Hand-over after the visit to a supplier of field-machine parts

They sell to small machine builders who make mowers, carriers and field robots. They want a small rubber-tracked chassis, bare: two tracks on a frame, with no motors, battery or controls. Each builder adds his own deck and drive, and most will lead a chain down from a motor on that deck. Expect about 100 a year.

- Payload is 100 kg. With drives and battery the machine grosses about 200 kg.
- Each side is driven separately, both ways, with 140 N m peak at the track's drive. It turns on the spot.
- It must run on the rubber track that they already stock as a spare: 148 mm wide, 60 mm pitch, 40 pitches, endless.
- Ground pressure is to stay below 10 kPa, for wet grass.
- Overall width is at most 850 mm, for garden gates, with at least 400 mm between the two sides for the builder's equipment. Some orders will ask for another width, and that mustn't need new tooling.
- Between the tracks it must clear the ground by 100 mm. The builder's deck should sit no higher than 200 mm, and the tracks no higher than 320 mm.
- The bare chassis may weigh 90 kg.
- It works outdoors at walking pace in mud, water and cut grass, up to 40 °C.
- Track tension and track changes are field jobs with hand tools, and the builder's drive stays on.

It is a middle-priced product: it has to last, but nobody pays for refinement.

We are a general metalworking shop with milling, welding, sheet cutting and bending, sawing, painting and turning (our lathe takes work up to 300 mm long). Outside we can buy castings, forgings, mouldings, extrusions, gears, plating, heat treatment and all the usual standard parts.

# The design

**What the track dictates**

The track fixes much of this. Its loop is 40 × 60 = 2,400 mm, so the sprocket's tooth count sets both height and wheelbase. Fifteen teeth would put the track 322 mm high, over the limit. Eleven would raise the pull at 140 N m from 1,130 to 1,330 N. I take 13: the cords run at a radius of 124 mm, the height is 284 mm over the lugs, and the sprocket and idler centres stand 810 mm apart. Sprocket, idler and road wheels all press the lower run flat, which gives 1,962 N / (2 × 0.148 × 0.81 m) = 8.2 kPa.

Now the loads. For an upper run that sags 10 to 15 mm I want about 300 N in each run, 600 N on the idler. In forward drive the sprocket sees 1,130 + 600 = 1.73 kN. Reverse is worse for the idler at the far end, because the pull goes right round it: 2 × 1,130 + 600 = 2.9 kN. In a skid turn I let half the laden weight, 0.98 kN, act sideways or upward on a single wheel.

**Carrying wheels inside a track**

The obvious layout is one beam inboard of the wheels with overhung axles. Its face would be at least 65 mm from the track's middle, so the idler would put 2.9 kN × 65 mm = 188 N m into the axle, 240 MPa at 20 mm diameter. The beam would also take space between the tracks.

Instead each wheel is three separate discs. Two outer discs straddle the track's guide horns and one runs between them. The gaps between discs hold two narrow rails, 24 mm each side of the middle. Even with the whole 2.9 kN on one outer disc, the axle now has 2.9 × 26 = 75 N m, or 96 MPa. The rails are 20 × 40 × 2.5 tube in S235.

The horns reach the outer discs after about 1.8 mm of wander and the guide disc only after 3, so side thrust lands outside. On an idler that is 0.98 kN about 112 mm from the axis, 110 N m of tilt on one disc. Each outer disc therefore gets a double-row 3204-2RS; a single 6004-2RS does for the guide disc.

The discs are turned from cast nylon, which is quiet and sheds mud. Nylon swells in water, so no bearing sits in it: each is pressed into an aluminium hub with retaining compound, and the disc is clamped to that hub. Turning needs no mould, which this volume wouldn't pay for.

Two welded rails never stand exactly the right distance apart. The axle has a 25 mm step that slides in the outboard bush. The inboard screw clamps two bearings and the inboard bush against one end of the step; the outboard screw clamps the third bearing against the other end. No shims are needed.

**Tension without a spring**

A spring that held the idler still in reverse would need 2.9 kN of preload, five times the resting load. I leave it out and use an M12 screw on each side. The idler sits in a fork of two 15 × 35 flats that slide in seamless tubes lying on the rails, 165 mm deep with 0.5 mm of play a side. A yoke ties the arms, and the screw's head pushes it; nuts hold the screw in a lug that is welded across the tubes. The screw is 57 mm above the idler's axis, where spanners reach it from the side, and this offset costs 2.9 × 57 = 165 N m, about 28 MPa in the arms. The fork can go back 20 mm to slacken the track and forward 24 mm for wear.

The price is that a stone in the track isn't cushioned, and that the screw can be forced. It wants about 2 N m; near 19 it would bend the stub axle. A spanner gives that easily, so the screw needs a torque-limiting key, and a stone's pull has to be worked out before release.

**A dead rear axle**

A live shaft would need frame bearings and a split in the middle, since each side turns by itself. I fix the axle and let each sprocket turn on it, on two 32005 X taper bearings back to back in a greased hub between lip seals. The builder's chain wheel goes on a sleeve that centres on the hub's 55 mm boss and is held by six longer M10 bolts, so he needs no bearing of his own.

I set a smallest chain wheel of 160 mm. It pulls 140 / 0.08 = 1.75 kN, about 80 mm inboard of the track's middle. That puts roughly 6 kN on the inner bearing, against a static rating of 32.5 kN. The 25 mm journal sees (1.73 × 30 + 1.75 × 50) / 1.53 = 91 MPa if the two pulls oppose each other. The corner at the shoulder can double this, to 182, and a skid turn adds to it; S355 yields at 355, so it wants a test. The load comes and goes with the drive, so fatigue has to be worked out too; the corner is still drawn sharp and needs a radius.

The seals run on 35 mm, to leave the bearings a shoulder, so from each hub past its stay the axle is solid 35 mm bar. At the stay's face the track's pull gives 1.73 × 120 / 4.21 = 49 MPa. One bar right across wouldn't fit our lathe, so a 35 × 4 tube joins two stubs between the stays, where little of the pull's bending is left. The stays are solid 40 × 20 flats welded through both walls of the rear crossmember. A 0.98 kN blow upward on a sprocket lands 140 mm outboard of its stay, which can then carry 0.98 × 460 / 320 = 1.41 kN, and 1.41 × 162 / 2.67 = 86 MPa.

**Frame between ground and deck**

A crossmember at rail height would leave only 84 mm underneath. The rear one therefore lies on top of the rails, with its underside at 122 mm. The front one is notched over the inner guides and passes between the first two road wheels. Its top and the two stringers are flush at 180 mm, and the builder's deck lies there. With all 1,000 N in the middle of one stringer, it sees about 60 MPa.

The frame is sawn tube, laser-cut plates and turned bushes, welded in a jig. Bushes are reamed in line after welding, and nothing is tapped after it. A different width changes only the lengths of the crossmembers and stub axles, and the setting of the jig. The sprockets are laser-cut from C45 and finish-milled. Tracks, bearings, seals, circlips and screws are bought. There are no cables or hoses.

**Putting it together**

Weld, ream and paint the frame. Bring each guide disc up between its rails, push the axle through from outside, then add outer hubs, discs and caps. Slide in the forks, each without its outboard idler disc. Bench-built sprocket hubs go onto the stubs. With the fork right back, hook the track on the sprocket, lift it over the idler's guide disc, and slide the outboard disc in beside the horns. The 20 mm of slack won't lift the horns over a full disc, so three cap screws come out at every track change. The drive stays on.

**Check against the brief**

- Payload 100 kg: met in the stringers, where the drain hole can treble 60 MPa to 180 and S235 yields at 235; the notched and slotted crossmembers are to be tested.
- 140 N m, both ways: met on nominal stress with a chain wheel of 160 or more; the journal's corner and the tension lug's seat on the thin tubes are to be tested.
- Turning on the spot: met for pull, as a friction of 1 takes 1,962 × 0.81 / 4 = 397 N m and the tracks give 1,130 × 0.6 = 678. The sides are independent, and the outer bearings see about 4 kN a row. An idler's axle gets √(75² + 110²) = 133 N m, or 170 MPa; C45 yields at 305 or more, but the axle's shoulder is to be tested. If a sprocket takes 0.98 kN sideways at 0.12 m, its journal gets 118 N m more, and up to about 141 MPa nominal. Its corner then sees 2 × 141 = 282 MPa, to be tested. This is why the journal is 25 mm thick: at 20 mm the corner would pass yield, at 282 × (25/20)³ = 551 MPa.
- Stock track: met by size, 148 mm wide and 13 × 60 + 2 × 810 = 2,400 mm round; the windows and horns are still to be measured on one of your spares.
- Ground pressure: met at 8.2 kPa on average. There is no road wheel in the last 287 mm before the sprocket, so soft ground will see peaks. A centre of mass 30 mm off the middle brings one end to 8.2 × (1 + 6 × 30 / 810) = 10 kPa, so the builder's layout has to be worked out.
- Width: met, 748 mm over the tracks, which will take the scrapes.
- Space between the sides: met, 452 mm between the tracks, though the stringers leave only 280 mm between them for what is lowered in from above. Other widths: met without new tooling, if the welding jig is adjustable.
- Ground clearance: met under the bare frame, 122 mm. The wheel caps hang to 62.5 mm, but they end 2 mm inside the track's edge, because the track can wander 1.8 mm away from them; that leaves 0.9 mm over the axle screws. Caps 4.5 mm longer would stand out into the space between the tracks. Missed close beside the tracks: a builder's chain wheel of 160 hangs to about 60 mm. A chain wheel that cleared 100 mm could be only 84 mm across and would pull 3.3 kN: is 60 mm enough for you there? Deck: met, 180 mm. Height: met, 291 mm with the moulding pips on a new track.
- Mass: tracks, road wheels, idlers, sprockets and frame add up to 21 + 14.5 + 14 + 12 + 17.5 = 79 kg, under 90; to be weighed.
- Mud and water: to be tested. The front crossmember clears the neighbouring road discs by only 2.4 mm, and packed mud will rub there, so it must be raised; the deck limit leaves 20 mm for that.
- 40 °C: to be tested. An average bearing is 0.015 mm tight in its aluminium hub and keeps about 0.004 at 40 °C, but the loosest pairing is already 0.003 loose when cold, and 0.014 at 40 °C, where a ring pressed in dry would creep. The rings are therefore set in their aluminium hubs with retaining compound, and need heat to come out.
- Field tensioning and track change with hand tools: met by layout, but for a track change the chassis must stand on blocks.
- Price: not costed; to be done before release.
- Life: not shown. How many hours must it last? Bearings, discs and welds have to be worked out for them.

We can't release the model that follows for making until the front crossmember is raised, the journal's corner has its radius, and you have answered on the hours of life and on the 60 mm under the chain wheel. If that is too low, the hub and its journal have to be worked out again for the 3.3 kN of a smaller wheel, which the model isn't made for.

design.py (build123d, millimetres) builds the pieces and their assembly, and ends with product, the parts list, where each made piece names the folder of its shop programs. Its other words: bodies: what moves as one, the first standing still; joins: how the copies of a body hold; joints: a tree, each at 0 in the pose drawn; stops: copies that meet at the end of a range; couples: gears, screws, belts and cables; followers: pushed along until they touch; rolls: how it runs on the floor; order: each copy with the way it comes from, and how far; show: about six seconds of the product at work; along: threaded on before the wire is fixed; carries: the load of its use; yearly: how many are made in a year; spec: the ratings, loads, sizes and flows of such a product; tools: tool points with their payload; tolerances: datums, sizes and fits that matter, by piece. Part 1 of 2:

FILE: design.py
"""Small rubber-tracked chassis, type 148: two tracks on a welded frame, sold without motors.

The idlers are at the front (-x), and -y is the left side.
Round pieces are built about z, which points away from the middle of their track.
"""
import copy
import functools
import math

from build123d import *
from build123d.topology import SkipClean


# ---------------------------------------------------------------- track 148 x 60 x 40
TRACK_W, PITCH, LINKS = 148, 60, 40
TRACK_T = 28                                # running face to lug tops
SEAM_H, SEAM_W, SEAM_Z = 1, 1.5, 4          # the mould's parting seam, along both edges
BAND_Y = TRACK_W / 2 - SEAM_H
BAND_EDGE = [(BAND_Y, 2), (BAND_Y, SEAM_Z - SEAM_W / 2), (TRACK_W / 2, SEAM_Z), (BAND_Y, SEAM_Z + SEAM_W / 2), (BAND_Y, 11)]
BAND_HALF = [(13, 0), (63, 0), *BAND_EDGE, (43, 12), (38, 15), (14, 15), (13, 14)]
BAR_L, BAR_T, BAR_CHAMFER = 28, 7, 1.5      # the bar between two windows, which the sprocket pushes
HORN_ROOT = (3, 31, 12.6, 39)               # height, length, inner side, outer side
HORN_TIP = (-24, 20, 15, 27)
LUG_ROOT_Z, LUG_DRAFT, LUG_R = 8, 18, 4
LUG_TOP = [(-15, -22), (0, -22), (5, -38), (17, -42), (17, -53), (6, -55), (5, -66), (-12, -66), (-9, -46)]
SPEW_D, SPEW_H, SPEWS = 1.6, 7, [(-7, -28), (8, -45), (-3, -57)]

# ---------------------------------------------------------------- axes
GAUGE = 600
TEETH = 13
CORD_R = TEETH * PITCH / (2 * math.pi)      # where the steel cords of the track run
CENTRES = (LINKS - TEETH) * PITCH / 2       # 810
IDLER_D, ROAD_D = 228, 148
END_Z = TRACK_T + IDLER_D / 2               # axis of idlers and sprockets
ROAD_Z = TRACK_T + ROAD_D / 2
IDLER_X, SPROCKET_X = -CENTRES / 2, CENTRES / 2
ROAD_FIRST, ROAD_STEP = -196, 157
ROAD_X = [ROAD_FIRST + k * ROAD_STEP for k in range(3)]

# ---------------------------------------------------------------- bearings and small standard parts
BRG_BORE, BRG_D, BRG_W, BRG_RING = 20, 42, 12, 27           # 6004-2RS, in the guide discs
TWIN_D, TWIN_W, TWIN_RING = 47, 20.6, 28                    # 3204-2RS: its two angled rows take the horns' side thrust on an outer disc
TAPER_BORE, TAPER_D, TAPER_RING, TAPER_LIP_D = 25, 47, 32, 41
TAPER_W, CUP_W, CUP_BORE, CUP_ANGLE, RIB_D = 15, 11.5, 37.4, 16, 37           # 32005 X, in the sprocket hubs: C0 32.5 kN
SEAL_BORE, SEAL_W = 35, 7                                   # shaft seal 35 x 47 x 7 with a dust lip
STUB_JOURNAL_D = TAPER_BORE - 0.02                          # g6
JOURNAL_D = BRG_BORE - 0.02                                 # g6
SEAT_N7 = (-0.033, -0.008)                                  # limits of every bearing seat, from the bearing's outside: all outer rings turn under their load
STEEL_SEAT_D = TAPER_D - 0.02
ALLOY_PRESS = 0.025                                         # the thin aluminium sleeve passes half of it at most to the raceway, which C3 play allows
GUIDE_SEAT_D, TWIN_SEAT_D = BRG_D - ALLOY_PRESS, TWIN_D - ALLOY_PRESS
LIP_D, TWIN_LIP_D = 36, 41                                  # shoulders touch the outer ring only
CLIP_GROOVE_D, CLIP_GROOVE_W, CLIP_T, CLIP_BORE = 44.5, 1.85, 1.75, 37      # DIN 472, 42
SPACER_D, SPACER_BORE = 30, 25.25
END_GAP = 0.5                                               # axles end short, so that their screws clamp the stack
AXLE_WASHER_D, AXLE_WASHER_T = 28, 4                        # DIN 6340, M10
WASHER_T, SPRING_WASHER_T = 2, 2.2                          # ISO 7089 and DIN 127, M10
HUB_NUT_HEX, HUB_NUT_COLLAR = 8.4, 3                        # ISO 7040, M10
LEAD = 0.5                                                  # lead-in chamfers
TAP_DRILL = {5: 4.2, 10: 8.5}
THREAD_PITCH = {5: 0.8, 10: 1.5, 12: 1.75}

# ---------------------------------------------------------------- wheels: two discs straddle the horns, a guide disc runs between them
DISC_W, GUIDE_DISC_W, RIM_CHAMFER = 22, 20, 1
DISC_Y = 39                                 # from the middle of the track: the horns meet the outer discs before the guide disc
IDLER_GUIDE_D = 196                         # it stands 8 between the horns, and a slack track lifts over it
RING_D, RING_W, RING_DEPTH = 90, 3, 2       # groove round the cap of a road disc
CAP_D, CAP_FLANGE, CAP_BOSS_D, CAP_H, CAP_END, CAP_CHAMFER = 79, 6, 49, 11, 1.5, 1.5       # it ends inside the track's edge, even when the track wanders
CAP_PCD, CAP_SCREW, CAP_SCREW_L, CAP_HOLE_D = 66, 5, 30, 5.5
CAP_Y = DISC_Y + DISC_W
# Nylon swells, so each bearing is pressed into an aluminium hub, and its disc is screwed to that hub's flange
POCKET_D, SLEEVE_PLAY = CAP_D + 1, 0.1
DISC_BORE, DISC_POCKET = 55, 6
WHEEL_FLANGE, WHEEL_LIP, WHEEL_HUB_L = 8, 2.5, 21
WHEEL_HUB_Y = DISC_Y + DISC_POCKET - WHEEL_FLANGE
BRG_Y = WHEEL_HUB_Y + WHEEL_LIP
STACK_Y = BRG_Y + TWIN_W
GUIDE_BORE, GUIDE_FLANGE, GUIDE_LIP = 50, 5, 1.5
GUIDE_PCD, GUIDE_SCREW_L, SUNK_HEAD_D = 64, 20, 11.2
GUIDE_HOLE_D = 6.6                          # a swollen disc comes to rest on its sleeve before it touches a screw
GUIDE_RING_BORE = GUIDE_BORE + 0.2          # the sleeve pilots the tapped steel ring, which is as thick as the flange
GUIDE_BRG_IN = GUIDE_LIP - GUIDE_DISC_W / 2                 # inboard face of the guide disc's bearing
GUIDE_BRG_OUT = GUIDE_BRG_IN + BRG_W
CAP_SPIGOT_D, CAP_SPIGOT_L = DISC_BORE - 0.5, 2.5
CAP_SEAT_D = TWIN_D + 0.1                   # the bearing pilots the cap
CAP_PLAY = 0.2                              # over the outer ring, so that the flange clamps the disc
CAP_SEAT_Z = STACK_Y + CAP_PLAY - CAP_Y
AXLE_L = 2 * (STACK_Y - END_GAP)
AXLE_BORE = 25                              # in outboard bushes and fork arms
AXLE_STEP_D = AXLE_BORE - 0.03              # the axle's step and the spacers' spigots slide in it
AXLE_SCREW, AXLE_SCREW_L, AXLE_THREAD_L, AXLE_DRILL_L = 10, 20, 19, 24
NOSE_D = 26                                 # of what bears on a wheel bearing's inner ring
COLLAR_D, SPACER_SPIGOT = 30, 7             # the idlers' spigoted spacers

# ---------------------------------------------------------------- frame
TUBE_W, TUBE_H, TUBE_WALL, TUBE_R = 20, 40, 2, 4            # rails, guides, stringers and stays
RAIL_WALL = 2.5                                             # the rails carry the wheels
CROSS, CROSS_WALL, CROSS_R = 35, 3, 4.5                     # square crossmembers
PLATE_T, VENT_D = 3, 5
RAIL_Y = 24                                 # each side of the middle of the track
FRONT_X, REAR_X = (ROAD_X[0] + ROAD_X[1]) / 2, 225          # crossmembers
NOSE_X = -300                               # front end of the rails, closed by a plate
TAIL_X = REAR_X + CROSS / 2
RAIL_L = TAIL_X - PLATE_T - NOSE_X
RAIL_VENT_X = ROAD_X[1] + ROAD_STEP / 2 - NOSE_X
REAR_Z = ROAD_Z + TUBE_H / 2 + CROSS / 2
STRINGER_X, STRINGER_Y = FRONT_X + CROSS / 2, 160
STRINGER_Z = REAR_Z + CROSS / 2 + PLATE_T + TUBE_W / 2      # its tail lies on a pad
STRINGER_L = TAIL_X - PLATE_T - STRINGER_X
DECK_Z = STRINGER_Z + TUBE_W / 2            # stringers and front crossmember are flush
FRONT_Z = DECK_Z - CROSS / 2                # it passes between the first two road wheels
REAR_L = GAUGE + 2 * (RAIL_Y + TUBE_W / 2 - PLATE_T)
FRONT_L = GAUGE + 2 * (RAIL_Y - TUBE_W / 2 - PLATE_T)
WELD_PLAY = 0.4
NOTCH_X, NOTCH_W = GAUGE / 2 - RAIL_Y, TUBE_W + WELD_PLAY   # it is let over the inner guides
NOTCH_TOP = END_Z + TUBE_H / 2 - FRONT_Z
STAY_R = 3
STAY_X = REAR_X - CROSS / 2 - 3             # it passes through the rear crossmember and is welded to both walls
STAY_L = SPROCKET_X - STAY_X                # to the middle of the rear axle
STAY_CUT = STAY_L - 15
SLOT_W, SLOT_H, SLOT_Z = TUBE_H + WELD_PLAY, TUBE_W + WELD_PLAY, END_Z - REAR_Z
BUSH_D, BUSH_HOLE_D, BUSH_BEVEL = 32, 32.25, 1.5            # an outboard bush is flush with its rail, and the welds fill its bevels
BUSH_Y = RAIL_Y - TUBE_W / 2
BUSH_PROUD = BUSH_Y + GUIDE_BRG_IN          # an inboard bush stands out to both bearings, clear of its fillet welds of 2
CLAMP_BUSH_L = TUBE_W + 2 * BUSH_PROUD

# ---------------------------------------------------------------- idler fork and tensioner
ARM_W, ARM_H, ARM_EDGE = 15, 35, 2          # 0.5 of play a side in the guide; the chamfered edges clear its round corners
YOKE_X, YOKE_T = -291, 15
BACK = 20                                   # travel that slackens the track; the screw has 24 more, forward, to take up wear
GUIDE_X, GUIDE_END_X = YOKE_X + YOKE_T + BACK, -71
GUIDE_L = GUIDE_END_X - GUIDE_X
ARM_L = GUIDE_END_X - BACK - IDLER_X
ARM_NOSE, ARM_LEAD = 22, 1
ARM_Y = RAIL_Y - ARM_W / 2
LONG_SPACER = ARM_Y + GUIDE_BRG_IN
TENSION_SCREW, TENSION_SCREW_L, TENSION_HEAD, LOCK_NUT_H, LOCK_NUT_AF = 12, 120, 7.5, 10.8, 18
TENSION_Z = 199                             # so high that an open-ended spanner clears the first guide disc
TENSION_X = YOKE_X + YOKE_T + TENSION_HEAD  # the screw's head pushes the yoke
LUG_X, LUG_T, LUG_W, LUG_HOLE_D = -217, 15, 64, 13.5        # the bridge across both guides, with one nut in front and two behind
PAD_Z = END_Z + TUBE_H / 2                  # a pad spreads each of its feet along the guide's thin wall
# Only a bridge's crown rises into the lane between the horns. Its shoulders lie so low that a slack run meets the front crossmember first, at 55 of sag
CROWN_R, LUG_SHOULDER, YOKE_SHOULDER, BRIDGE_ARCH = 11, -10, -4, -20        # from the screw's axis; the arch spans the guide disc
BRIDGE_R, NECK_R, ARCH_R = 10, 3, 4
FOOT_BEVEL = 4                              # for a groove weld along both sides of each foot
GUSSET_L, GUSSET_H, GUSSET_T, GUSSET_TOE, GUSSET_SNIPE = 35, 30, 5, 3, 4    # one braces each foot of a yoke from the front
ARM_TOP = END_Z + ARM_H / 2

# ---------------------------------------------------------------- sprocket and hub
SPROCKET_T, TIP_D, TOOTH_ROOT_W, TOOTH_TIP_W, TOOTH_ROOT_R, TOOTH_TIP_R = 15, 272, 25, 13, 3, 2
RECESS_D, RECESS = 105, 3
SPROCKET_BORE = 55
BOLT, BOLT_L, BOLTS, BOLT_PCD, BOLT_HOLE_D = 10, 30, 6, 80, 11
WEB_Y = SPROCKET_T / 2 - RECESS
HUB_D, FLANGE_D, FLANGE_T = 55, 104, 6
SPIGOT_D = SPROCKET_BORE - 0.1
HUB_BRG_OUT, HUB_BRG_GAP = 5, 5             # back face of the outer cone; shoulder between the cups, and spacer between the cones
HUB_BRG_IN = HUB_BRG_OUT - 2 * TAPER_W - HUB_BRG_GAP
HUB_MID = (HUB_BRG_IN + HUB_BRG_OUT) / 2
SEAL_GAP = 0.5                              # between a seal and what stands still on either side of it
SEAL_TRACK_D, SEAL_LEAD = SEAL_BORE - 0.1, 1                # h11, finely turned
HUB_IN, HUB_OUT = HUB_BRG_IN - SEAL_GAP - SEAL_W, HUB_BRG_OUT + SEAL_GAP + SEAL_W
REAR_AXLE_D = 35                            # solid bright bar, h9, from each hub past its stay
REAR_AXLE_L, REAR_AXLE_WALL = 240, 4        # the lathe takes 300, so a tube ties two stubs between the stays, where the track's pull hardly bends it
STUB_PLUG_D = REAR_AXLE_D - 2 * REAR_AXLE_WALL - 0.3
STUB_PLUG_L, STUB_BEVEL = 20, 3.5           # the plug backs a weld through the tube's whole wall, which is ground flush
STUB_L = (GAUGE - REAR_AXLE_L) / 2 + HUB_BRG_IN
END_CAP_PILOT = 3                           # the journal centres the end cap in the outer seal
JOURNAL_L = HUB_BRG_OUT + END_CAP_PILOT - END_GAP - HUB_BRG_IN
END_BOLT_L, END_THREAD_L, END_DRILL_L = 25, 20, 26
END_CAP_D, END_CAP_T = 44, 3
SEAL_TRACK_L = SEAL_W + 2 * SEAL_GAP        # on the stub axle, and as the end cap's nose

UP = (Align.CENTER, Align.CENTER, Align.MIN)
DOWN = (Align.CENTER, Align.CENTER, Align.MAX)


def rims(builder, *circles):
    """The round edges about z that have the given (diameter, height)."""
    return [e for e in builder.edges().filter_by(GeomType.CIRCLE)
            if any(abs(2 * e.radius - d) < 0.001 and (e.arc_center - Vector(0, 0, z)).length < 0.001 for d, z in circles)]


def tube_section(w, h, wall, r):
    with BuildSketch(Plane.YZ) as section:
        RectangleRounded(w, h, r)
        RectangleRounded(w - 2 * wall, h - 2 * wall, r - wall, mode=Mode.SUBTRACT)
    return section.sketch


def blind_hole(d, thread, depth, countersink=0):
    """A tapped hole from z = 0 down, with the drill's point."""
    core = TAP_DRILL[d] / 2
    with BuildPart() as hole:
        with BuildSketch(Plane.XZ):
            Polygon((0, 0), (0, -depth - core / math.tan(math.radians(59))), (core, -depth), (core, -thread), (d / 2, -thread), (d / 2, 0), align=None)
        revolve(axis=Axis.Z)
        if countersink:
            Cone(d / 2, d / 2 + countersink, countersink, align=DOWN)
    return hole.part


# ================================================================ track (bought)
def on_loop(run):
    """The place on the running face, z outward, that lies so far behind the top of the idler."""
    half, run = divmod(run, LINKS * PITCH // 2)
    bend = math.degrees(max(run - CENTRES, 0) / CORD_R)
    return Rot(0, 180 * half, 0) * Pos(min(run, CENTRES) - CENTRES / 2, 0, 0) * Rot(0, bend, 0) * Pos(0, 0, IDLER_D / 2)


def links():
    return [on_loop((k + 0.5) * PITCH) for k in range(LINKS)]


def stretch(section, start, end):
    """A section (across, height over the running face), carried along the upper run and round the sprocket."""
    with BuildPart() as part:
        for a, b in ((start, min(end, CENTRES)), (max(start, CENTRES), end)):
            if a < b:
                with BuildSketch(Plane(on_loop(a) * Plane.YZ.location)):
                    Polygon(*section, align=None)
                if a < CENTRES:
                    extrude(amount=b - a, dir=(1, 0, 0))
                else:
                    revolve(axis=Axis((CENTRES / 2, 0, 0), (0, 1, 0)), revolution_arc=math.degrees((b - a) / CORD_R))
    return part.part


def horn():
    (z0, length0, inner0, outer0), (z1, length1, inner1, outer1) = HORN_ROOT, HORN_TIP
    with BuildPart() as part:
        with BuildSketch(Plane.YZ):
            Polygon((inner0, z0), (inner1, z1), (outer1, z1), (outer0, z0), align=None)
        extrude(amount=length0, both=True)
        with BuildSketch(Plane.XZ):
            Polygon((-length0 / 2, z0), (-length1 / 2, z1), (length1 / 2, z1), (length0 / 2, z0), align=None)
        extrude(amount=TRACK_W, both=True, mode=Mode.INTERSECT)
    return part.part


def lug():
    with BuildPart() as part:
        with BuildSketch(Plane.XY.offset(LUG_ROOT_Z)):
            Polygon(*LUG_TOP[::-1], align=None)
            offset(amount=(TRACK_T - LUG_ROOT_Z) * math.tan(math.radians(LUG_DRAFT)), kind=Kind.INTERSECTION)
        extrude(amount=TRACK_T - LUG_ROOT_Z, taper=LUG_DRAFT)
        fillet([e for e in part.edges() if LUG_ROOT_Z + 1 < e.center().Z < TRACK_T - 1], LUG_R)
    return part.part


@functools.cache
def track_pitch(k, spews):
    """One pitch about its own middle: two bands, the bar between them, two horns and two lugs."""
    home = links()[k].inverse()
    bands = [home * stretch([(s * y, t) for y, t in BAND_HALF], k * PITCH, (k + 1) * PITCH) for s in (1, -1)]
    with BuildPart() as pitch:
        Box(BAR_L, 2 * BAND_HALF[0][0] + 2, BAR_T, align=UP)
        chamfer(pitch.edges().filter_by(Axis.Y), BAR_CHAMFER)
        add(bands)
        with PolarLocations(0, 2):
            add([horn(), lug()])
        if spews:
            with Locations(*[(s * x, s * y, TRACK_T) for x, y in SPEWS for s in (1, -1)]):
                Cylinder(SPEW_D / 2, SPEW_H, align=UP)
    return pitch.part


def make_track():
    """Bought endless."""
    # It has a steel core in each bar and pair of horns, and cords in both bands, and its upper run sags 10 to 15; drawn as one taut solid
    straight = int(CENTRES // PITCH)        # whole pitches in a run; the next is half bent, the rest are bent
    pitches = []
    for k, at in enumerate(links()):
        like = k % (LINKS // 2)
        spews = at.position.Z > SPEW_H - IDLER_D / 2
        pitches.append(at * copy.deepcopy(track_pitch(0 if like < straight else min(like, straight + 1), spews)))
    with SkipClean():
        return pitches[0].fuse(*pitches[1:], glue=True)


# ================================================================ frame
def make_rail():
    with BuildPart() as rail:
        extrude(tube_section(TUBE_W, TUBE_H, RAIL_WALL, TUBE_R), amount=RAIL_L)
        with BuildSketch(Plane.XZ):
            with Locations(*[(x - NOSE_X, 0) for x in ROAD_X]):
                Circle(BUSH_HOLE_D / 2)
        extrude(amount=TUBE_W, both=True, mode=Mode.SUBTRACT)
        with Locations((RAIL_VENT_X, 0, 0)):
            Cylinder(VENT_D / 2, TUBE_H, align=DOWN, mode=Mode.SUBTRACT)    # weld vent and drain
    return rail.part


def make_axle_bush():
    with BuildPart() as bush:
        Cylinder(BUSH_D / 2, TUBE_W, align=UP)
        Hole(AXLE_BORE / 2)
        chamfer(rims(bush, (BUSH_D, 0), (BUSH_D, TUBE_W)), BUSH_BEVEL)
        chamfer(rims(bush, (AXLE_BORE, 0), (AXLE_BORE, TUBE_W)), LEAD)
    return bush.part


def make_clamp_bush():
    """An axle's inboard screw clamps a bearing against each of its turned ends. Ends and bore are masked against spatter and paint"""
    with BuildPart() as bush:
        Cylinder(BUSH_D / 2, CLAMP_BUSH_L, align=UP)
        Hole(BRG_BORE / 2)
        chamfer(rims(bush, (BUSH_D, 0), (BUSH_D, CLAMP_BUSH_L)), (BUSH_D - NOSE_D) / 2)
        chamfer(rims(bush, (BRG_BORE, 0), (BRG_BORE, CLAMP_BUSH_L)), LEAD)
    return bush.part


def make_guide():
    """Cold-drawn seamless tube, GB/T 3094, so that its bore has no bead. It is open at both ends, to be washed out and greased."""
    with BuildPart() as guide:
        extrude(tube_section(TUBE_W, TUBE_H, TUBE_WALL, TUBE_R), amount=GUIDE_L)
    return guide.part


def bridge(width, gap, foot_z, shoulder):
    """A plate on two feet that arches over a guide disc. The tension screw's axis is the origin, and y is up."""
    foot = foot_z - TENSION_Z
    with BuildSketch() as outline:
        with Locations((0, foot)):
            Rectangle(width, shoulder - foot, align=(Align.CENTER, Align.MIN))
            Rectangle(gap, BRIDGE_ARCH - foot, align=(Align.CENTER, Align.MIN), mode=Mode.SUBTRACT)
        Circle(CROWN_R)
        Rectangle(2 * CROWN_R, -shoulder, align=(Align.CENTER, Align.MAX))
        for x, y, r in ((gap / 2, BRIDGE_ARCH, ARCH_R), (CROWN_R, shoulder, NECK_R), (width / 2, shoulder, BRIDGE_R)):
            fillet([v for v in outline.vertices() if math.dist((abs(v.X), v.Y), (x, y)) < 0.001], r)
        chamfer(outline.vertices().group_by(Axis.Y)[0], FOOT_BEVEL)
    return outline.sketch


def make_tension_lug():
    with BuildPart() as plate:
        extrude(bridge(LUG_W, 2 * BUSH_Y, PAD_Z + PLATE_T, LUG_SHOULDER), amount=LUG_T)
        Hole(LUG_HOLE_D / 2)
    return plate.part


def make_front_crossmember():
    with BuildPart() as member:
        extrude(tube_section(CROSS, CROSS, CROSS_WALL, CROSS_R), amount=FRONT_L / 2, both=True)
        with Locations((-NOTCH_X, 0, NOTCH_TOP), (NOTCH_X, 0, NOTCH_TOP)):
            Box(NOTCH_W, 2 * CROSS, CROSS, align=DOWN, mode=Mode.SUBTRACT)
        Cylinder(VENT_D / 2, CROSS, align=DOWN, mode=Mode.SUBTRACT)         # weld vent and drain
    return member.part


def make_rear_crossmember():
    with BuildPart() as member:
        extrude(tube_section(CROSS, CROSS, CROSS_WALL, CROSS_R), amount=REAR_L / 2, both=True)
        with BuildSketch(Plane.XZ):
            with Locations((-STRINGER_Y, SLOT_Z), (STRINGER_Y, SLOT_Z)):
                RectangleRounded(SLOT_W, SLOT_H, STAY_R)
        extrude(amount=CROSS, both=True, mode=Mode.SUBTRACT)
        Cylinder(VENT_D / 2, CROSS, align=DOWN, mode=Mode.SUBTRACT)         # weld vent and drain
    return member.part


def make_stringer():
    with BuildPart() as stringer:
        extrude(tube_section(TUBE_H, TUBE_W, TUBE_WALL, TUBE_R), amount=STRINGER_L)
        with Locations((STRINGER_L / 2, 0, 0)):
            Cylinder(VENT_D / 2, TUBE_W, align=DOWN, mode=Mode.SUBTRACT)    # weld vent and drain
    return stringer.part


def make_stay():
    with BuildPart() as stay:
        with BuildSketch(Plane.YZ):
            RectangleRounded(TUBE_H, TUBE_W, STAY_R)        # solid, as it takes the blows on the sprocket
        extrude(amount=STAY_CUT)
        with Locations((STAY_L, 0, 0)):
            Cylinder(REAR_AXLE_D / 2, 2 * TUBE_H, rotation=(90, 0, 0), mode=Mode.SUBTRACT)
    return stay.part


def make_square_plate():
    with BuildPart() as plate:
        with BuildSketch():
            RectangleRounded(CROSS, CROSS, CROSS_R)
        extrude(amount=PLATE_T)
    return plate.part


def make_oblong_plate():
    with BuildPart() as plate:
        with BuildSketch():
            RectangleRounded(TUBE_H, TUBE_W, TUBE_R)
        extrude(amount=PLATE_T)
    return plate.part


def make_rear_axle():
    with BuildPart() as axle:
        with BuildSketch(Plane.YZ):
            Circle(REAR_AXLE_D / 2)
            Circle(REAR_AXLE_D / 2 - REAR_AXLE_WALL, mode=Mode.SUBTRACT)
        extrude(amount=REAR_AXLE_L / 2, both=True)
        Cylinder(VENT_D / 2, REAR_AXLE_D, align=DOWN, mode=Mode.SUBTRACT)   # weld vent and drain
    return axle.part


def make_stub_axle():
    """A dead axle, on which one sprocket turns. The bearings' shoulder is at z = 0."""
    with BuildPart() as stub:
        Cylinder(STUB_JOURNAL_D / 2, JOURNAL_L, align=UP)
        Cylinder(SEAL_TRACK_D / 2, SEAL_TRACK_L, align=DOWN)
        with Locations((0, 0, -SEAL_TRACK_L)):
            Cylinder(REAR_AXLE_D / 2, STUB_L - SEAL_TRACK_L, align=DOWN)
        Cylinder(STUB_PLUG_D / 2, STUB_L + STUB_PLUG_L, align=DOWN)
        chamfer(rims(stub, (SEAL_TRACK_D, 0)), SEAL_LEAD)
        chamfer(rims(stub, (REAR_AXLE_D, -STUB_L)), STUB_BEVEL)
        chamfer(rims(stub, (STUB_JOURNAL_D, JOURNAL_L), (STUB_PLUG_D, -STUB_L - STUB_PLUG_L)), 2 * LEAD)
        with Locations((0, 0, JOURNAL_L)):
            add(blind_hole(BOLT, END_THREAD_L, END_DRILL_L, LEAD), mode=Mode.SUBTRACT)
    return stub.part


# ================================================================ sprocket
def sprocket_outline():
    root = math.sqrt(IDLER_D ** 2 - TOOTH_ROOT_W ** 2) / 2
    with BuildSketch() as outline:
        Circle(IDLER_D / 2)
        with PolarLocations(0, TEETH):
            Polygon((root, -TOOTH_ROOT_W / 2), (TIP_D / 2, -TOOTH_TIP_W / 2), (TIP_D / 2, TOOTH_TIP_W / 2), (root, TOOTH_ROOT_W / 2), align=None)
        fillet([v for v in outline.vertices() if Vector(v).length > TIP_D / 2], TOOTH_TIP_R)
        fillet([v for v in outline.vertices() if Vector(v).length < IDLER_D / 2 + 0.1], TOOTH_ROOT_R)
    return outline.sketch


def make_sprocket():
    with BuildPart() as sprocket:
        extrude(sprocket_outline(), amount=SPROCKET_T / 2, both=True)
        with Locations(Plane.XY.offset(WEB_Y), Plane.YX.offset(WEB_Y)):
            Cylinder(RECESS_D / 2, RECESS, align=UP, mode=Mode.SUBTRACT)
        Hole(SPROCKET_BORE / 2)
        chamfer(rims(sprocket, (SPROCKET_BORE, -WEB_Y)), 2 * LEAD)
        with PolarLocations(BOLT_PCD / 2, BOLTS):
            Hole(BOLT_HOLE_D / 2)
    return sprocket.part


def make_hub():
    """Two tapered roller bearings stand back to back in it, in grease between two seals. They bear the sprocket's side loads and the overhung pull of the buyer's drive:
    a chain wheel of 160 or more beside the track, on a plain sleeve that centres on the boss and is held by six longer bolts."""
    with BuildPart() as hub:
        with Locations((0, 0, -WEB_Y)):
            Cylinder(SPIGOT_D / 2, HUB_OUT + WEB_Y, align=UP)
            Cylinder(HUB_D / 2, -WEB_Y - HUB_IN, align=DOWN)
            Cylinder(FLANGE_D / 2, FLANGE_T, align=DOWN)
        with Locations(Plane.XY.offset(HUB_OUT), Plane.YX.offset(-HUB_IN)):
            CounterBoreHole(TAPER_LIP_D / 2, STEEL_SEAT_D / 2, SEAL_W + SEAL_GAP + TAPER_W)
        chamfer(rims(hub, (SPIGOT_D, HUB_OUT), (STEEL_SEAT_D, HUB_OUT), (HUB_D, HUB_IN), (STEEL_SEAT_D, HUB_IN), (FLANGE_D, -WEB_Y), (FLANGE_D, -WEB_Y - FLANGE_T)), LEAD)
        with PolarLocations(BOLT_PCD / 2, BOLTS):
            Hole(BOLT_HOLE_D / 2)
    return hub.part


def make_inner_spacer():
    """Between the cones of a hub. It is faced to suit, for 0 to 0.03 of end play with the end bolt tight"""
    with BuildPart() as spacer:
        Cylinder(SPACER_D / 2, HUB_BRG_GAP, align=UP)
        Hole(SPACER_BORE / 2)
        chamfer(rims(spacer, (SPACER_BORE, 0), (SPACER_BORE, HUB_BRG_GAP)), LEAD)
    return spacer.part


def make_end_cap():
    """It clamps the cones, and the outer seal runs on its nose."""
    with BuildPart() as cap:
        Cylinder(SEAL_TRACK_D / 2, SEAL_TRACK_L, align=UP)
        with Locations((0, 0, SEAL_TRACK_L)):
            Cylinder(END_CAP_D / 2, END_CAP_T, align=UP)
        with Locations(Plane.YX):
            CounterBoreHole(BOLT_HOLE_D / 2, TAPER_BORE / 2, END_CAP_PILOT)
        chamfer(rims(cap, (SEAL_TRACK_D, 0)), SEAL_LEAD)
        chamfer(rims(cap, (END_CAP_D, SEAL_TRACK_L + END_CAP_T), (TAPER_BORE, 0)), LEAD)
    return cap.part


# ================================================================ wheels
def make_fork_arm():
    with BuildPart() as arm:
        with BuildSketch():
            with Locations(((ARM_L - ARM_NOSE) / 2, 0)):
                Rectangle(ARM_L + ARM_NOSE, ARM_H)
            Circle(AXLE_BORE / 2, mode=Mode.SUBTRACT)
        extrude(amount=ARM_W / 2, both=True)
        chamfer(arm.edges().filter_by(Axis.Z).group_by(Axis.X)[-1], ARM_LEAD)
        chamfer(rims(arm, (AXLE_BORE, -ARM_W / 2), (AXLE_BORE, ARM_W / 2)), LEAD)
        with BuildSketch(Plane.YZ) as section:
            Rectangle(ARM_H, ARM_W)
            chamfer(section.vertices(), ARM_EDGE)
        extrude(amount=2 * ARM_L, both=True, mode=Mode.INTERSECT)
    return arm.part


def make_yoke():
    with BuildPart() as yoke:
        extrude(bridge(2 * (ARM_Y + ARM_W), 2 * ARM_Y, ARM_TOP, YOKE_SHOULDER), amount=YOKE_T)
    return yoke.part


def make_gusset():
    """The corner between arm and yoke is the origin, and y is up"""
    with BuildPart() as gusset:
        with BuildSketch():
            Polygon((-GUSSET_SNIPE, 0), (0, GUSSET_SNIPE), (0, GUSSET_H), (-GUSSET_TOE, GUSSET_H), (-GUSSET_L, GUSSET_TOE), (-GUSSET_L, 0), align=None)
        extrude(amount=GUSSET_T)
    return gusset.part


def make_wheel_axle():
    """Its step slides in the outboard bush or arm, and clamps the guide disc's bearing against the inboard one, whatever the welded gap."""
    with BuildPart() as axle:
        Cylinder(JOURNAL_D / 2, AXLE_L / 2, align=UP)
        chamfer(rims(axle, (JOURNAL_D, AXLE_L / 2)), 2 * LEAD)
        with Locations((0, 0, AXLE_L / 2)):
            add(blind_hole(AXLE_SCREW, AXLE_THREAD_L, AXLE_DRILL_L, LEAD), mode=Mode.SUBTRACT)
        mirror(about=Plane.XY)
        with BuildSketch(Plane.XY.offset(GUIDE_BRG_OUT)):
            Circle(AXLE_STEP_D / 2)
            Circle(JOURNAL_D / 2, mode=Mode.SUBTRACT)
        extrude(amount=BRG_Y - GUIDE_BRG_OUT)
        chamfer(rims(axle, (AXLE_STEP_D, GUIDE_BRG_OUT)), LEAD)
    return axle.part


def make_long_spacer():
    """One sits in each face of an inboard arm; that face is at z = 0."""
    with BuildPart() as spacer:
        Cylinder(COLLAR_D / 2, LONG_SPACER, align=UP)
        Cylinder(AXLE_STEP_D / 2, SPACER_SPIGOT, align=DOWN)
        Hole(BRG_BORE / 2)
        chamfer(rims(spacer, (COLLAR_D, LONG_SPACER)), (COLLAR_D - NOSE_D) / 2)
        chamfer(rims(spacer, (AXLE_STEP_D, -SPACER_SPIGOT), (BRG_BORE, -SPACER_SPIGOT), (BRG_BORE, LONG_SPACER)), LEAD)
    return spacer.part


def blank_disc(d, width, bore, pocket):
    """The pocket for its hub's flange opens at z = 0."""
    with BuildPart() as disc:
        Cylinder(d / 2, width, align=UP)
        chamfer(rims(disc, (d, 0), (d, width)), RIM_CHAMFER)
        with Locations(Plane.YX):
            CounterBoreHole(bore / 2, POCKET_D / 2, pocket)
        chamfer(rims(disc, (bore, pocket)), LEAD)
    return disc.part


def outer_disc(d, grooved):
    with BuildPart() as disc:
        add(blank_disc(d, DISC_W, DISC_BORE, DISC_POCKET))
        with PolarLocations(CAP_PCD / 2, 3):
            Hole(CAP_HOLE_D / 2)
        if grooved:
            with BuildSketch(Plane.XY.offset(DISC_W)):
                Circle((RING_D + RING_W) / 2)
                Circle((RING_D - RING_W) / 2, mode=Mode.SUBTRACT)
            extrude(amount=-RING_DEPTH, mode=Mode.SUBTRACT)
    return disc.part


def make_road_disc():
    return outer_disc(ROAD_D, grooved=True)


def make_idler_disc():
    return outer_disc(IDLER_D, grooved=False)


def guide_disc(d):
    """Its web is clamped between the hub's flange and the guide ring"""
    with BuildPart() as disc:
        add(blank_disc(d, GUIDE_DISC_W, GUIDE_BORE, GUIDE_FLANGE))
        with Locations((0, 0, GUIDE_DISC_W)):
            Cylinder(POCKET_D / 2, GUIDE_FLANGE, align=DOWN, mode=Mode.SUBTRACT)
        with PolarLocations(GUIDE_PCD / 2, 3):
            Hole(GUIDE_HOLE_D / 2)
    return disc.part


def make_road_guide_disc():
    return guide_disc(ROAD_D)


def make_idler_guide_disc():
    return guide_disc(IDLER_GUIDE_D)


def blank_hub(flange, disc_bore, length, seat_d, lip_d, lip):
    """The back of its flange is at z = 0."""
    with BuildPart() as hub:
        Cylinder(CAP_D / 2, flange, align=UP)
        Cylinder((disc_bore - SLEEVE_PLAY) / 2, length, align=UP)
        with Locations((0, 0, length)):
            CounterBoreHole(lip_d / 2, seat_d / 2, length - lip)
        chamfer(rims(hub, (disc_bore - SLEEVE_PLAY, length), (seat_d, length), (CAP_D, flange)), LEAD)
    return hub.part


def make_wheel_hub():
    """The cap's screws clamp an outer disc against its flange"""
    with BuildPart() as hub:
        add(blank_hub(WHEEL_FLANGE, DISC_BORE, WHEEL_HUB_L, TWIN_SEAT_D, TWIN_LIP_D, WHEEL_LIP))
        with PolarLocations(CAP_PCD / 2, 3):
            Hole(CAP_SCREW / 2)
    return hub.part


def make_guide_hub():
    """Flush with both faces of its disc"""
    with BuildPart() as hub:
        add(blank_hub(GUIDE_FLANGE, GUIDE_BORE, GUIDE_DISC_W, GUIDE_SEAT_D, LIP_D, GUIDE_LIP))
        with Locations((0, 0, GUIDE_LIP + BRG_W)):
            Cylinder(CLIP_GROOVE_D / 2, CLIP_GROOVE_W, align=UP, mode=Mode.SUBTRACT)
        with Locations(*[at * Rot(180, 0, 0) for at in PolarLocations(GUIDE_PCD / 2, 3).local_locations]):
            CounterSinkHole(CAP_HOLE_D / 2, SUNK_HEAD_D / 2, depth=GUIDE_FLANGE, counter_sink_angle=90)
    return hub.part


def make_guide_ring():
    """The steel nut of a guide disc's three screws, flush with its outboard face"""
    with BuildPart() as plate:
        Cylinder(CAP_D / 2, GUIDE_FLANGE, align=UP)
        Hole(GUIDE_RING_BORE / 2)
        with PolarLocations(GUIDE_PCD / 2, 3):
            Hole(CAP_SCREW / 2)
    return plate.part


def make_cap():
    with BuildPart() as cap:
        Cylinder(CAP_D / 2, CAP_FLANGE, align=UP)
        Cylinder(CAP_BOSS_D / 2, CAP_H, align=UP)
        Cylinder(CAP_SPIGOT_D / 2, CAP_SPIGOT_L, align=DOWN)
        chamfer(rims(cap, (CAP_BOSS_D, CAP_H)), CAP_CHAMFER)
        with Locations(Plane.YX.offset(CAP_SPIGOT_L)):
            CounterBoreHole(TWIN_LIP_D / 2, CAP_SEAT_D / 2, CAP_SPIGOT_L + CAP_SEAT_Z, depth=CAP_SPIGOT_L + CAP_H - CAP_END)
        chamfer(rims(cap, (CAP_D, CAP_FLANGE), (CAP_SPIGOT_D, -CAP_SPIGOT_L), (CAP_SEAT_D, -CAP_SPIGOT_L)), LEAD)
        with PolarLocations(CAP_PCD / 2, 3):
            Hole(CAP_HOLE_D / 2)
    return cap.part


# ================================================================ standard parts
def ring(outside, bore, width):
    with BuildPart() as part:
        Cylinder(outside / 2, width, align=UP)
        Hole(bore / 2)
    return part.part


def make_inner_ring():
    return ring(BRG_RING, BRG_BORE, BRG_W)


def sealed_ring(outside, inner_ring, width, seal_d):
    """An outer ring with its balls and seals."""
    with BuildPart() as outer:
        Cylinder(outside / 2, width, align=UP)
        Hole(inner_ring / 2 + 0.05)
        with Locations(Plane.XY.offset(width - 0.3), Plane.YX.offset(-0.3)):
            Cylinder(seal_d / 2, 0.3, align=UP, mode=Mode.SUBTRACT)
    return outer.part


def make_outer_ring():
    return sealed_ring(BRG_D, BRG_RING, BRG_W, LIP_D)


def make_twin_inner_ring():
    return ring(TWIN_RING, BRG_BORE, TWIN_W)


def make_twin_outer_ring():
    return sealed_ring(TWIN_D, TWIN_RING, TWIN_W, TWIN_LIP_D)


def raceway(z):
    """The radius of a cup's raceway, so far from its back face."""
    return CUP_BORE / 2 + z * math.tan(math.radians(CUP_ANGLE))


def turned(*section):
    """A ring of the given (radius, height) corners."""
    with BuildPart() as part:
        with BuildSketch(Plane.XZ):
            Polygon(*section, align=None)
        revolve(axis=Axis.Z)
    return part.part


def make_bearing_cup():
    return turned((raceway(0), 0), (TAPER_D / 2, 0), (TAPER_D / 2, CUP_W), (raceway(CUP_W), CUP_W))


def make_bearing_cone():
    """With its rollers and cage."""
    return turned((TAPER_BORE / 2, 0), (TAPER_RING / 2, 0), (TAPER_RING / 2, 0.5), (raceway(0.5) - 0.05, 0.5), (raceway(CUP_W) - 0.05, CUP_W),
                  (RIB_D / 2, TAPER_W - 1.5), (RIB_D / 2, TAPER_W), (TAPER_BORE / 2, TAPER_W))


def make_hub_seal():
    """Its open side, at z = 0, faces the bearing; both lips press on their track."""
    r, rim = SEAL_BORE / 2, TAPER_D / 2
    return turned((rim, 0), (rim, SEAL_W), (r - 0.15, SEAL_W), (r + 1, SEAL_W - 1.2), (r + 1, 2.8), (r - 0.3, 1.3), (r + 0.8, 0.3), (r + 2.5, 0.3),
                  (r + 2.5, SEAL_W - 1.5), (rim - 1.5, SEAL_W - 1.5), (rim - 1.5, 0))


def make_circlip():
    with BuildPart() as clip:
        with BuildSketch():
            Circle(CLIP_GROOVE_D / 2)
            Circle(CLIP_BORE / 2, mode=Mode.SUBTRACT)
            with Locations((CLIP_BORE / 2, 0)):
                Rectangle(12, 8, mode=Mode.SUBTRACT)
            with PolarLocations(19.8, 2, start_angle=-18, angular_range=72):
                Circle(0.9, mode=Mode.SUBTRACT)
        extrude(amount=CLIP_T)
    return clip.part


def hexagon(flats, height):
    with BuildPart() as head:
        with BuildSketch():
            RegularPolygon(flats / 2, 6, major_radius=False)
        extrude(amount=height)
        with BuildSketch(Plane.XZ):
            Polygon((0, 0), (flats / 2, 0), (0.6 * flats, 0.06 * flats), (0.6 * flats, height - 0.06 * flats), (flats / 2, height), (0, height), align=None)
        revolve(axis=Axis.Z, mode=Mode.INTERSECT)
    return head.part


def shank(d, length):
    with BuildPart() as part:
        Cylinder(d / 2, length, align=DOWN)
        chamfer(rims(part, (d, -length)), 0.6)
    return part.part


def hex_bolt(length):
    with BuildPart() as bolt:
        add([hexagon(16, 6.4), shank(BOLT, length)])
    return bolt.part


def make_hub_nut():
    with BuildPart() as nut:
        add(hexagon(16, HUB_NUT_HEX))
        with Locations((0, 0, HUB_NUT_HEX)):
            Cone(7.5, 6.4, HUB_NUT_COLLAR, align=UP)
        Hole(BOLT / 2)
    return nut.part


def make_lock_nut():
    with BuildPart() as nut:
        add(hexagon(LOCK_NUT_AF, LOCK_NUT_H))
        Hole(TENSION_SCREW / 2)
    return nut.part


def make_tension_screw():
    with BuildPart() as screw:
        add([hexagon(LOCK_NUT_AF, TENSION_HEAD), shank(TENSION_SCREW, TENSION_SCREW_L)])
    return screw.part


def make_axle_screw():
    with BuildPart() as screw:
        with BuildSketch(Plane.XZ):
            with BuildLine():
                Polyline((3.5, 5.5), (0, 5.5), (0, 0), (8.75, 0), (8.75, 0.8))
                ThreePointArc((8.75, 0.8), (6.6, 3.6), (3.5, 5.5))
            make_face()
        revolve(axis=Axis.Z)
        add(shank(AXLE_SCREW, AXLE_SCREW_L))
        with BuildSketch(Plane.XY.offset(5.5)):
            RegularPolygon(3, 6, major_radius=False)
        extrude(amount=-3.1, mode=Mode.SUBTRACT)
    return screw.part


def make_guide_screw():
    with BuildPart() as screw:
        Cone(CAP_SCREW / 2, SUNK_HEAD_D / 2, (SUNK_HEAD_D - CAP_SCREW) / 2, align=DOWN)
        add(shank(CAP_SCREW, GUIDE_SCREW_L))
        with BuildSketch():
            RegularPolygon(1.5, 6, major_radius=False)
        extrude(amount=-1.9, mode=Mode.SUBTRACT)
    return screw.part


def make_cap_screw():
    with BuildPart() as screw:
        Cylinder(4.75, 3.7, align=UP)
        fillet(rims(screw, (9.5, 3.7)), 2)
        add(shank(CAP_SCREW, CAP_SCREW_L))
        with BuildSketch(Plane.XY.offset(3.7)):
            Rectangle(4.8, 1)
            Rectangle(1, 4.8)
        extrude(amount=-2.2, mode=Mode.SUBTRACT)
    return screw.part


# ================================================================ places
SIDES = {"left": -1, "right": 1}
WAYS = (-1, 1)
CAP_TURNS = {-1: (135, 45, 20, 95), 1: (10, 30, 25, 0)}


def across(x, y, z, way):
    """On a wheel's axis, with z along way * y."""
    return Location((x, y, z), (-90 * way, 0, 0))


def along(x, side, z):
    """In the middle of a track, with z along +x and y up."""
    return Location(Plane((x, side * GAUGE / 2, z), x_dir=(0, 1, 0), z_dir=(1, 0, 0)))

# Axles 0 to 5 carry road wheels, 6 and 7 the idlers: side, x, z, the turn of its discs.
AXLES = [(s, x, ROAD_Z, CAP_TURNS[s][k]) for s in WAYS for k, x in enumerate(ROAD_X)] + [(s, IDLER_X, END_Z, CAP_TURNS[s][3]) for s in WAYS]
MIDDLES = [across(x, s * GAUGE / 2, z, s) for s, x, z, _ in AXLES]
GUIDE_DISCS = [at * Pos(0, 0, -GUIDE_DISC_W / 2) for at in MIDDLES]
ENDS = [across(x, s * GAUGE / 2, z, way) * Rot(0, 0, -way * turn) for s, x, z, turn in AXLES for way in WAYS]
ROAD_ENDS, IDLER_ENDS = ENDS[:12], ENDS[12:]
HUBS = [across(SPROCKET_X, s * GAUGE / 2, END_Z, s) * Rot(0, 0, 90) for s in WAYS]
TRACKS = [Location((0, s * GAUGE / 2, END_Z), (0, 0, 90 - 90 * s)) for s in WAYS]
RAILS_Y = [s * GAUGE / 2 + way * RAIL_Y for s in WAYS for way in WAYS]
BOLT_PLACES = [hub * at for hub in HUBS for at in PolarLocations(BOLT_PCD / 2, BOLTS)]
NUTS_X = (LUG_X - LOCK_NUT_H, LUG_X + LUG_T, LUG_X + LUG_T + LOCK_NUT_H)
FLIP = Rot(180, 0, 0)
# Both faces of each hub's shoulder, the inboard one first; both faces of each inboard arm, first the one toward the guide disc.
HUB_SEATS = [hub * Pos(0, 0, HUB_MID) * turn * Pos(0, 0, HUB_BRG_GAP / 2) for hub in HUBS for turn in (FLIP, Location())]
ARM_FACES = [at * Pos(0, 0, -RAIL_Y) * turn * Pos(0, 0, ARM_W / 2) for at in MIDDLES[6:] for turn in (Location(), FLIP)]


if __name__ == "__main__":
    track = make_track()
    rail, bush, guide, tension_lug, stringer, stay = make_rail(), make_axle_bush(), make_guide(), make_tension_lug(), make_stringer(), make_stay()
    clamp_bush, square_plate, oblong_plate, stub_axle = make_clamp_bush(), make_square_plate(), make_oblong_plate(), make_stub_axle()
    sprocket, hub, inner_spacer, end_cap = make_sprocket(), make_hub(), make_inner_spacer(), make_end_cap()
    bearing_cone, bearing_cup, hub_seal = make_bearing_cone(), make_bearing_cup(), make_hub_seal()
    arm, yoke, gusset, axle, long_spacer = make_fork_arm(), make_yoke(), make_gusset(), make_wheel_axle(), make_long_spacer()
    road_disc, idler_disc, road_guide, idler_guide = make_road_disc(), make_idler_disc(), make_road_guide_disc(), make_idler_guide_disc()
    wheel_hub, guide_hub, guide_ring, cap, circlip = make_wheel_hub(), make_guide_hub(), make_guide_ring(), make_cap(), make_circlip()
    inner_ring, outer_ring, twin_inner_ring, twin_outer_ring = make_inner_ring(), make_outer_ring(), make_twin_inner_ring(), make_twin_outer_ring()
    cap_screw, guide_screw, axle_screw, tension_screw = make_cap_screw(), make_guide_screw(), make_axle_screw(), make_tension_screw()
    hub_bolt, end_bolt, hub_nut, lock_nut = hex_bolt(BOLT_L), hex_bolt(END_BOLT_L), make_hub_nut(), make_lock_nut()
    axle_washer, washer, spring_washer = ring(AXLE_WASHER_D, 10.5, AXLE_WASHER_T), ring(20, 10.5, WASHER_T), ring(18.1, 10.2, SPRING_WASHER_T)
    end_cap_top = HUB_BRG_OUT + SEAL_TRACK_L + END_CAP_T
    assembly = Compound(children=[
        *[Location((NOSE_X, y, ROAD_Z)) * rail for y in RAILS_Y],  # Rail
        *[at * Pos(0, 0, BUSH_Y) * bush for at in MIDDLES[:6]],  # Axle bush
        *[at * Pos(0, 0, GUIDE_BRG_IN - CLAMP_BUSH_L) * clamp_bush for at in MIDDLES[:6]],  # Clamp bush
        *[Location((GUIDE_X, y, END_Z)) * guide for y in RAILS_Y],  # Guide
        *[along(LUG_X, s, TENSION_Z) * tension_lug for s in WAYS],  # Tension lug
        Location((FRONT_X, 0, FRONT_Z), (0, 0, 90)) * make_front_crossmember(),  # Front crossmember-1
        Location((REAR_X, 0, REAR_Z), (0, 0, 90)) * make_rear_crossmember(),  # Rear crossmember-1
        *[Location((STRINGER_X, s * STRINGER_Y, STRINGER_Z)) * stringer for s in WAYS],  # Stringer
        *[Location((STAY_X, s * STRINGER_Y, END_Z)) * stay for s in WAYS],  # Stay
        *[across(x, s * length / 2, z, s) * square_plate for x, length, z in ((FRONT_X, FRONT_L, FRONT_Z), (REAR_X, REAR_L, REAR_Z)) for s in WAYS],  # Square plate
        *[Location((x - PLATE_T, y, ROAD_Z), (0, 90, 0)) * oblong_plate for x in (TAIL_X, NOSE_X) for y in RAILS_Y],  # Oblong plate
        *[Location((LUG_X + LUG_T / 2, y, PAD_Z)) * oblong_plate for y in RAILS_Y],  # Oblong plate
        *[Location((TAIL_X - PLATE_T, s * STRINGER_Y, STRINGER_Z), (0, 90, 90)) * oblong_plate for s in WAYS],  # Oblong plate
        *[Location((REAR_X, s * STRINGER_Y, REAR_Z + CROSS / 2), (0, 0, 90)) * oblong_plate for s in WAYS],  # Oblong plate
        Location((SPROCKET_X, 0, END_Z), (0, 0, 90)) * make_rear_axle(),  # Rear axle-1
        *[at * Pos(0, 0, HUB_BRG_IN) * stub_axle for at in HUBS],  # Stub axle
        *[across(IDLER_X, y, END_Z, way) * arm for y, way in zip(RAILS_Y, WAYS * 2)],  # Fork arm
        *[along(YOKE_X, s, TENSION_Z) * yoke for s in WAYS],  # Yoke
        *[across(YOKE_X, y + GUSSET_T / 2, ARM_TOP, -1) * gusset for y in RAILS_Y],  # Gusset
        *[along(TENSION_X, s, TENSION_Z) * FLIP * tension_screw for s in WAYS],  # Tension screw
        *[along(x, s, TENSION_Z) * lock_nut for s in WAYS for x in NUTS_X],  # Lock nut
        *[at * axle for at in MIDDLES],  # Wheel axle
        *[at * long_spacer for at in ARM_FACES],  # Long spacer
        *[at * Pos(0, 0, GUIDE_BRG_IN) * inner_ring for at in MIDDLES],  # Inner ring
        *[at * Pos(0, 0, GUIDE_BRG_IN) * outer_ring for at in MIDDLES],  # Outer ring
        *[end * Pos(0, 0, BRG_Y) * twin_inner_ring for end in ENDS],  # Twin inner ring
        *[end * Pos(0, 0, BRG_Y) * twin_outer_ring for end in ENDS],  # Twin outer ring
        *[at * Pos(0, 0, GUIDE_BRG_OUT) * circlip for at in MIDDLES],  # Circlip
        *[at * road_guide for at in GUIDE_DISCS[:6]],  # Road guide disc
        *[at * idler_guide for at in GUIDE_DISCS[6:]],  # Idler guide disc
        *[at * guide_hub for at in GUIDE_DISCS],  # Guide hub
        *[at * Pos(0, 0, GUIDE_DISC_W - GUIDE_FLANGE) * guide_ring for at in GUIDE_DISCS],  # Guide ring
        *[disc * at * FLIP * guide_screw for disc in GUIDE_DISCS for at in PolarLocations(GUIDE_PCD / 2, 3)],  # Guide screw
        *[end * Pos(0, 0, DISC_Y) * road_disc for end in ROAD_ENDS],  # Road disc
        *[end * Pos(0, 0, DISC_Y) * idler_disc for end in IDLER_ENDS],  # Idler disc
        *[end * Pos(0, 0, WHEEL_HUB_Y) * wheel_hub for end in ENDS],  # Wheel hub
        *[end * Pos(0, 0, STACK_Y) * axle_washer for end in ENDS],  # Axle washer
        *[end * Pos(0, 0, STACK_Y + AXLE_WASHER_T) * axle_screw for end in ENDS],  # Axle screw
        *[end * Pos(0, 0, CAP_Y) * cap for end in ENDS],  # Cap
        *[end * at * Pos(0, 0, CAP_Y + CAP_FLANGE) * cap_screw for end in ENDS for at in PolarLocations(CAP_PCD / 2, 3)],  # Cap screw
        *[at * sprocket for at in HUBS],  # Sprocket
        *[at * hub for at in HUBS],  # Hub
        *[at * bearing_cone for at in HUB_SEATS],  # Bearing cone
        *[at * bearing_cup for at in HUB_SEATS],  # Bearing cup
        *[at * Pos(0, 0, TAPER_W + SEAL_GAP) * hub_seal for at in HUB_SEATS],  # Hub seal
        *[at * Pos(0, 0, HUB_BRG_IN + TAPER_W) * inner_spacer for at in HUBS],  # Inner spacer
        *[at * Pos(0, 0, WEB_Y) * hub_bolt for at in BOLT_PLACES],  # Hub bolt
        *[at * Pos(0, 0, -WEB_Y - FLANGE_T) * FLIP * washer for at in BOLT_PLACES],  # Hub washer
        *[at * Pos(0, 0, -WEB_Y - FLANGE_T - WASHER_T) * FLIP * hub_nut for at in BOLT_PLACES],  # Hub nut
        *[at * Pos(0, 0, HUB_BRG_OUT) * end_cap for at in HUBS],  # End cap
        *[at * Pos(0, 0, end_cap_top) * spring_washer for at in HUBS],  # Spring washer
        *[at * Pos(0, 0, end_cap_top + SPRING_WASHER_T) * end_bolt for at in HUBS],  # End bolt
        *[at * track for at in TRACKS],  # Track
    ])


# ================================================================ product
X, Z = [1, 0, 0], [0, 0, 1]
PAINT, NYLON, RUBBER, BRIGHT, DARK = "#17191b paint", "#2c2d2f plastic", "#3a3d40 rubber", "zinc steel", "blackened steel"
S235, FREE_CUTTING = "mild steel S235", "free-cutting steel 11SMnPb30"
TRACK = f"endless rubber track {TRACK_W} x {PITCH} x {LINKS} with steel cores and cords"
TWIN = f"double-row angular contact ball bearing 3204-2RS C3 {BRG_BORE} x {TWIN_D} x {TWIN_W}"
TAPER = f"tapered roller bearing 32005 X {TAPER_BORE} x {TAPER_D} x {TAPER_W}"
MADE = {
    **dict.fromkeys(["Rail", "Axle bush", "Guide", "Front crossmember", "Rear crossmember", "Stringer", "Square plate", "Oblong plate"], (S235, PAINT)),
    **dict.fromkeys(["Road disc", "Road guide disc", "Idler disc", "Idler guide disc"], ("PA6", NYLON)),
    **dict.fromkeys(["Long spacer", "End cap"], (FREE_CUTTING, DARK)),
    **dict.fromkeys(["Stay", "Rear axle", "Stub axle", "Clamp bush", "Fork arm", "Yoke", "Gusset", "Tension lug"], ("structural steel S355", PAINT)),
    **dict.fromkeys(["Cap", "Wheel hub", "Guide hub"], ("aluminium 6061-T6", "#2c2d2f paint")),
    **dict.fromkeys(["Sprocket", "Hub"], ("steel C45", "#222325 paint")),
    "Wheel axle": ("steel C45", DARK),
    "Guide ring": (S235, DARK),
    "Inner spacer": (FREE_CUTTING, "steel"),
}
BOUGHT = {
    "Track": {"bought": TRACK, "material": "rubber NR", "finish": RUBBER, "grams": 10500},
    "Inner ring": {"bought": "BEARING 6004"},       # the 2RS type with C3 play, sealed and greased for life
    "Outer ring": {"bought": "BEARING 6004"},       # set in its aluminium hub with retaining compound, like the twin outer rings
    "Twin inner ring": {"bought": TWIN, "material": "bearing steel 100Cr6", "finish": "steel", "grams": 45},
    "Twin outer ring": {"bought": TWIN, "material": "bearing steel 100Cr6", "finish": "steel", "grams": 115},
    "Bearing cone": {"bought": TAPER, "material": "bearing steel 100Cr6", "finish": "steel", "grams": 75},
    "Bearing cup": {"bought": TAPER, "material": "bearing steel 100Cr6", "finish": "steel", "grams": 36},
    "Hub seal": {"bought": f"rotary shaft lip seal TC {SEAL_BORE} x {TAPER_D} x {SEAL_W}", "material": "rubber NBR", "finish": "black rubber", "grams": 9},
    "Circlip": {"bought": "internal circlip DIN 472 42 x 1.75", "material": "spring steel", "finish": DARK, "grams": 6, "flexible": True},
    "Cap screw": {"bought": f"ISO7045 M{CAP_SCREW}x{CAP_SCREW_L}", "finish": BRIGHT},
    "Guide screw": {"bought": f"ISO10642 M{CAP_SCREW}x{GUIDE_SCREW_L}", "finish": BRIGHT},     # bought with a locking coat, DIN 267-27, and set to 3.5 N m
    "Axle screw": {"bought": f"ISO7380 M{AXLE_SCREW}x{AXLE_SCREW_L}", "finish": BRIGHT},       # set with medium threadlocker, like the cap screws
    "Axle washer": {"bought": f"heavy hardened washer DIN 6340 M{AXLE_SCREW}", "material": "steel C45", "finish": DARK, "grams": 17},
    "Tension screw": {"bought": f"ISO4017 M{TENSION_SCREW}x{TENSION_SCREW_L}", "finish": DARK},
    "Lock nut": {"bought": f"ISO4032 M{TENSION_SCREW}", "finish": DARK},
    "Hub bolt": {"bought": f"ISO4017 M{BOLT}x{BOLT_L}", "finish": DARK},
    "Hub washer": {"bought": f"ISO7089 M{BOLT}", "finish": DARK},
    "Hub nut": {"bought": f"ISO7040 M{BOLT}", "finish": DARK},
    "End bolt": {"bought": f"ISO4017 M{BOLT}x{END_BOLT_L}", "finish": DARK},
    "Spring washer": {"bought": f"spring washer DIN 127 M{BOLT}", "material": "spring steel", "finish": DARK, "grams": 3},
}
PIECES = {name: {"folder": name.lower().replace(" ", "_"), "material": material, "finish": finish} for name, (material, finish) in MADE.items()}


def named(piece, first, count=1):
    """So many copies of a piece, counted from 0."""
    return [f"{piece}-{first + k + 1}" for k in range(count)]


def put(copies, way=None, travel=0, sign=1):
    return {"put": copies, "from": [sign * v for v in way], "travel": travel} if way else {"put": copies}


def sideways(copies, way, travel):
    return put(copies, [0, way, 0], travel)


def shifted(copies, way, aside, edgewise):
    """It comes in edgewise, and then moves sideways into its place."""
    return {"put": copies, "path": [[0, way * aside, 0], edgewise]}


def group(name, *steps):
    return {"group": name, "steps": list(steps)}


def over_window(side, x):
    return abs((x + side * SPROCKET_X) % PITCH - PITCH / 2) < PITCH / 6


def hinge(name, on, axle):
    return {"name": name, "type": "hinge", "on": on, "moves": name, "at": list(axle.position), "axis": [0, 1, 0]}


bodies, joins, joints, stops, couples, followers, order = {"frame": ["Rear crossmember-1"]}, [], [], [], [], [], []

# The frame is MIG welded in a jig, with a mandrel in each guide and each pair of bushes, and both stub axles clamped in line in V-blocks;
# then its bushes are drilled and reamed in line, with piloted tools, and it is painted.
# Each fork is tacked in its own guides, then welded, reamed in line and painted likewise. A yoke's feet have a groove weld on each side,
# and their gussets a fillet of 3.5; the rear faces, which stop on the guides, have no bead. Weld beads are not drawn
order += [put(["Rear crossmember-1"]), sideways(["Square plate-3"], -1, 20), sideways(["Square plate-4"], 1, 20)]
for r in range(4):
    (rail,), (guide,) = named("Rail", r), named("Guide", r)
    tail, nose, pad = named("Oblong plate", r, 12)[::4]
    bushes = named("Clamp bush" if abs(RAILS_Y[r]) < GAUGE / 2 else "Axle bush", 3 * (r // 2), 3)
    joins += [[piece, rail, "weld"] for piece in (*bushes, tail, nose, guide, "Rear crossmember-1")]
    joins += [[pad, piece, "weld"] for piece in (guide, *named("Tension lug", r // 2))]
    order += [group(f"beam {r + 1}", put([rail]), sideways(bushes, WAYS[r % 2], 40), put([tail], X, 20), put([nose], X, 20, -1), put([guide], Z, 20), put([pad], Z, 20)),
              put([f"@beam {r + 1}"], Z, 100, -1)]
joins += [[f"Square plate-{k + 1}", member, "weld"] for k, member in enumerate(["Front crossmember-1"] * 2 + ["Rear crossmember-1"] * 2)]
joins += [["Front crossmember-1", "Guide-2", "weld"], ["Front crossmember-1", "Guide-3", "weld"], ["Square plate-1", "Guide-1", "weld"], ["Square plate-2", "Guide-4", "weld"]]
order += [group("front member", put(["Front crossmember-1"]), sideways(["Square plate-1"], -1, 20), sideways(["Square plate-2"], 1, 20)), put(["@front member"], Z, 60),
          put(named("Tension lug", 0, 2), Z, 20)]
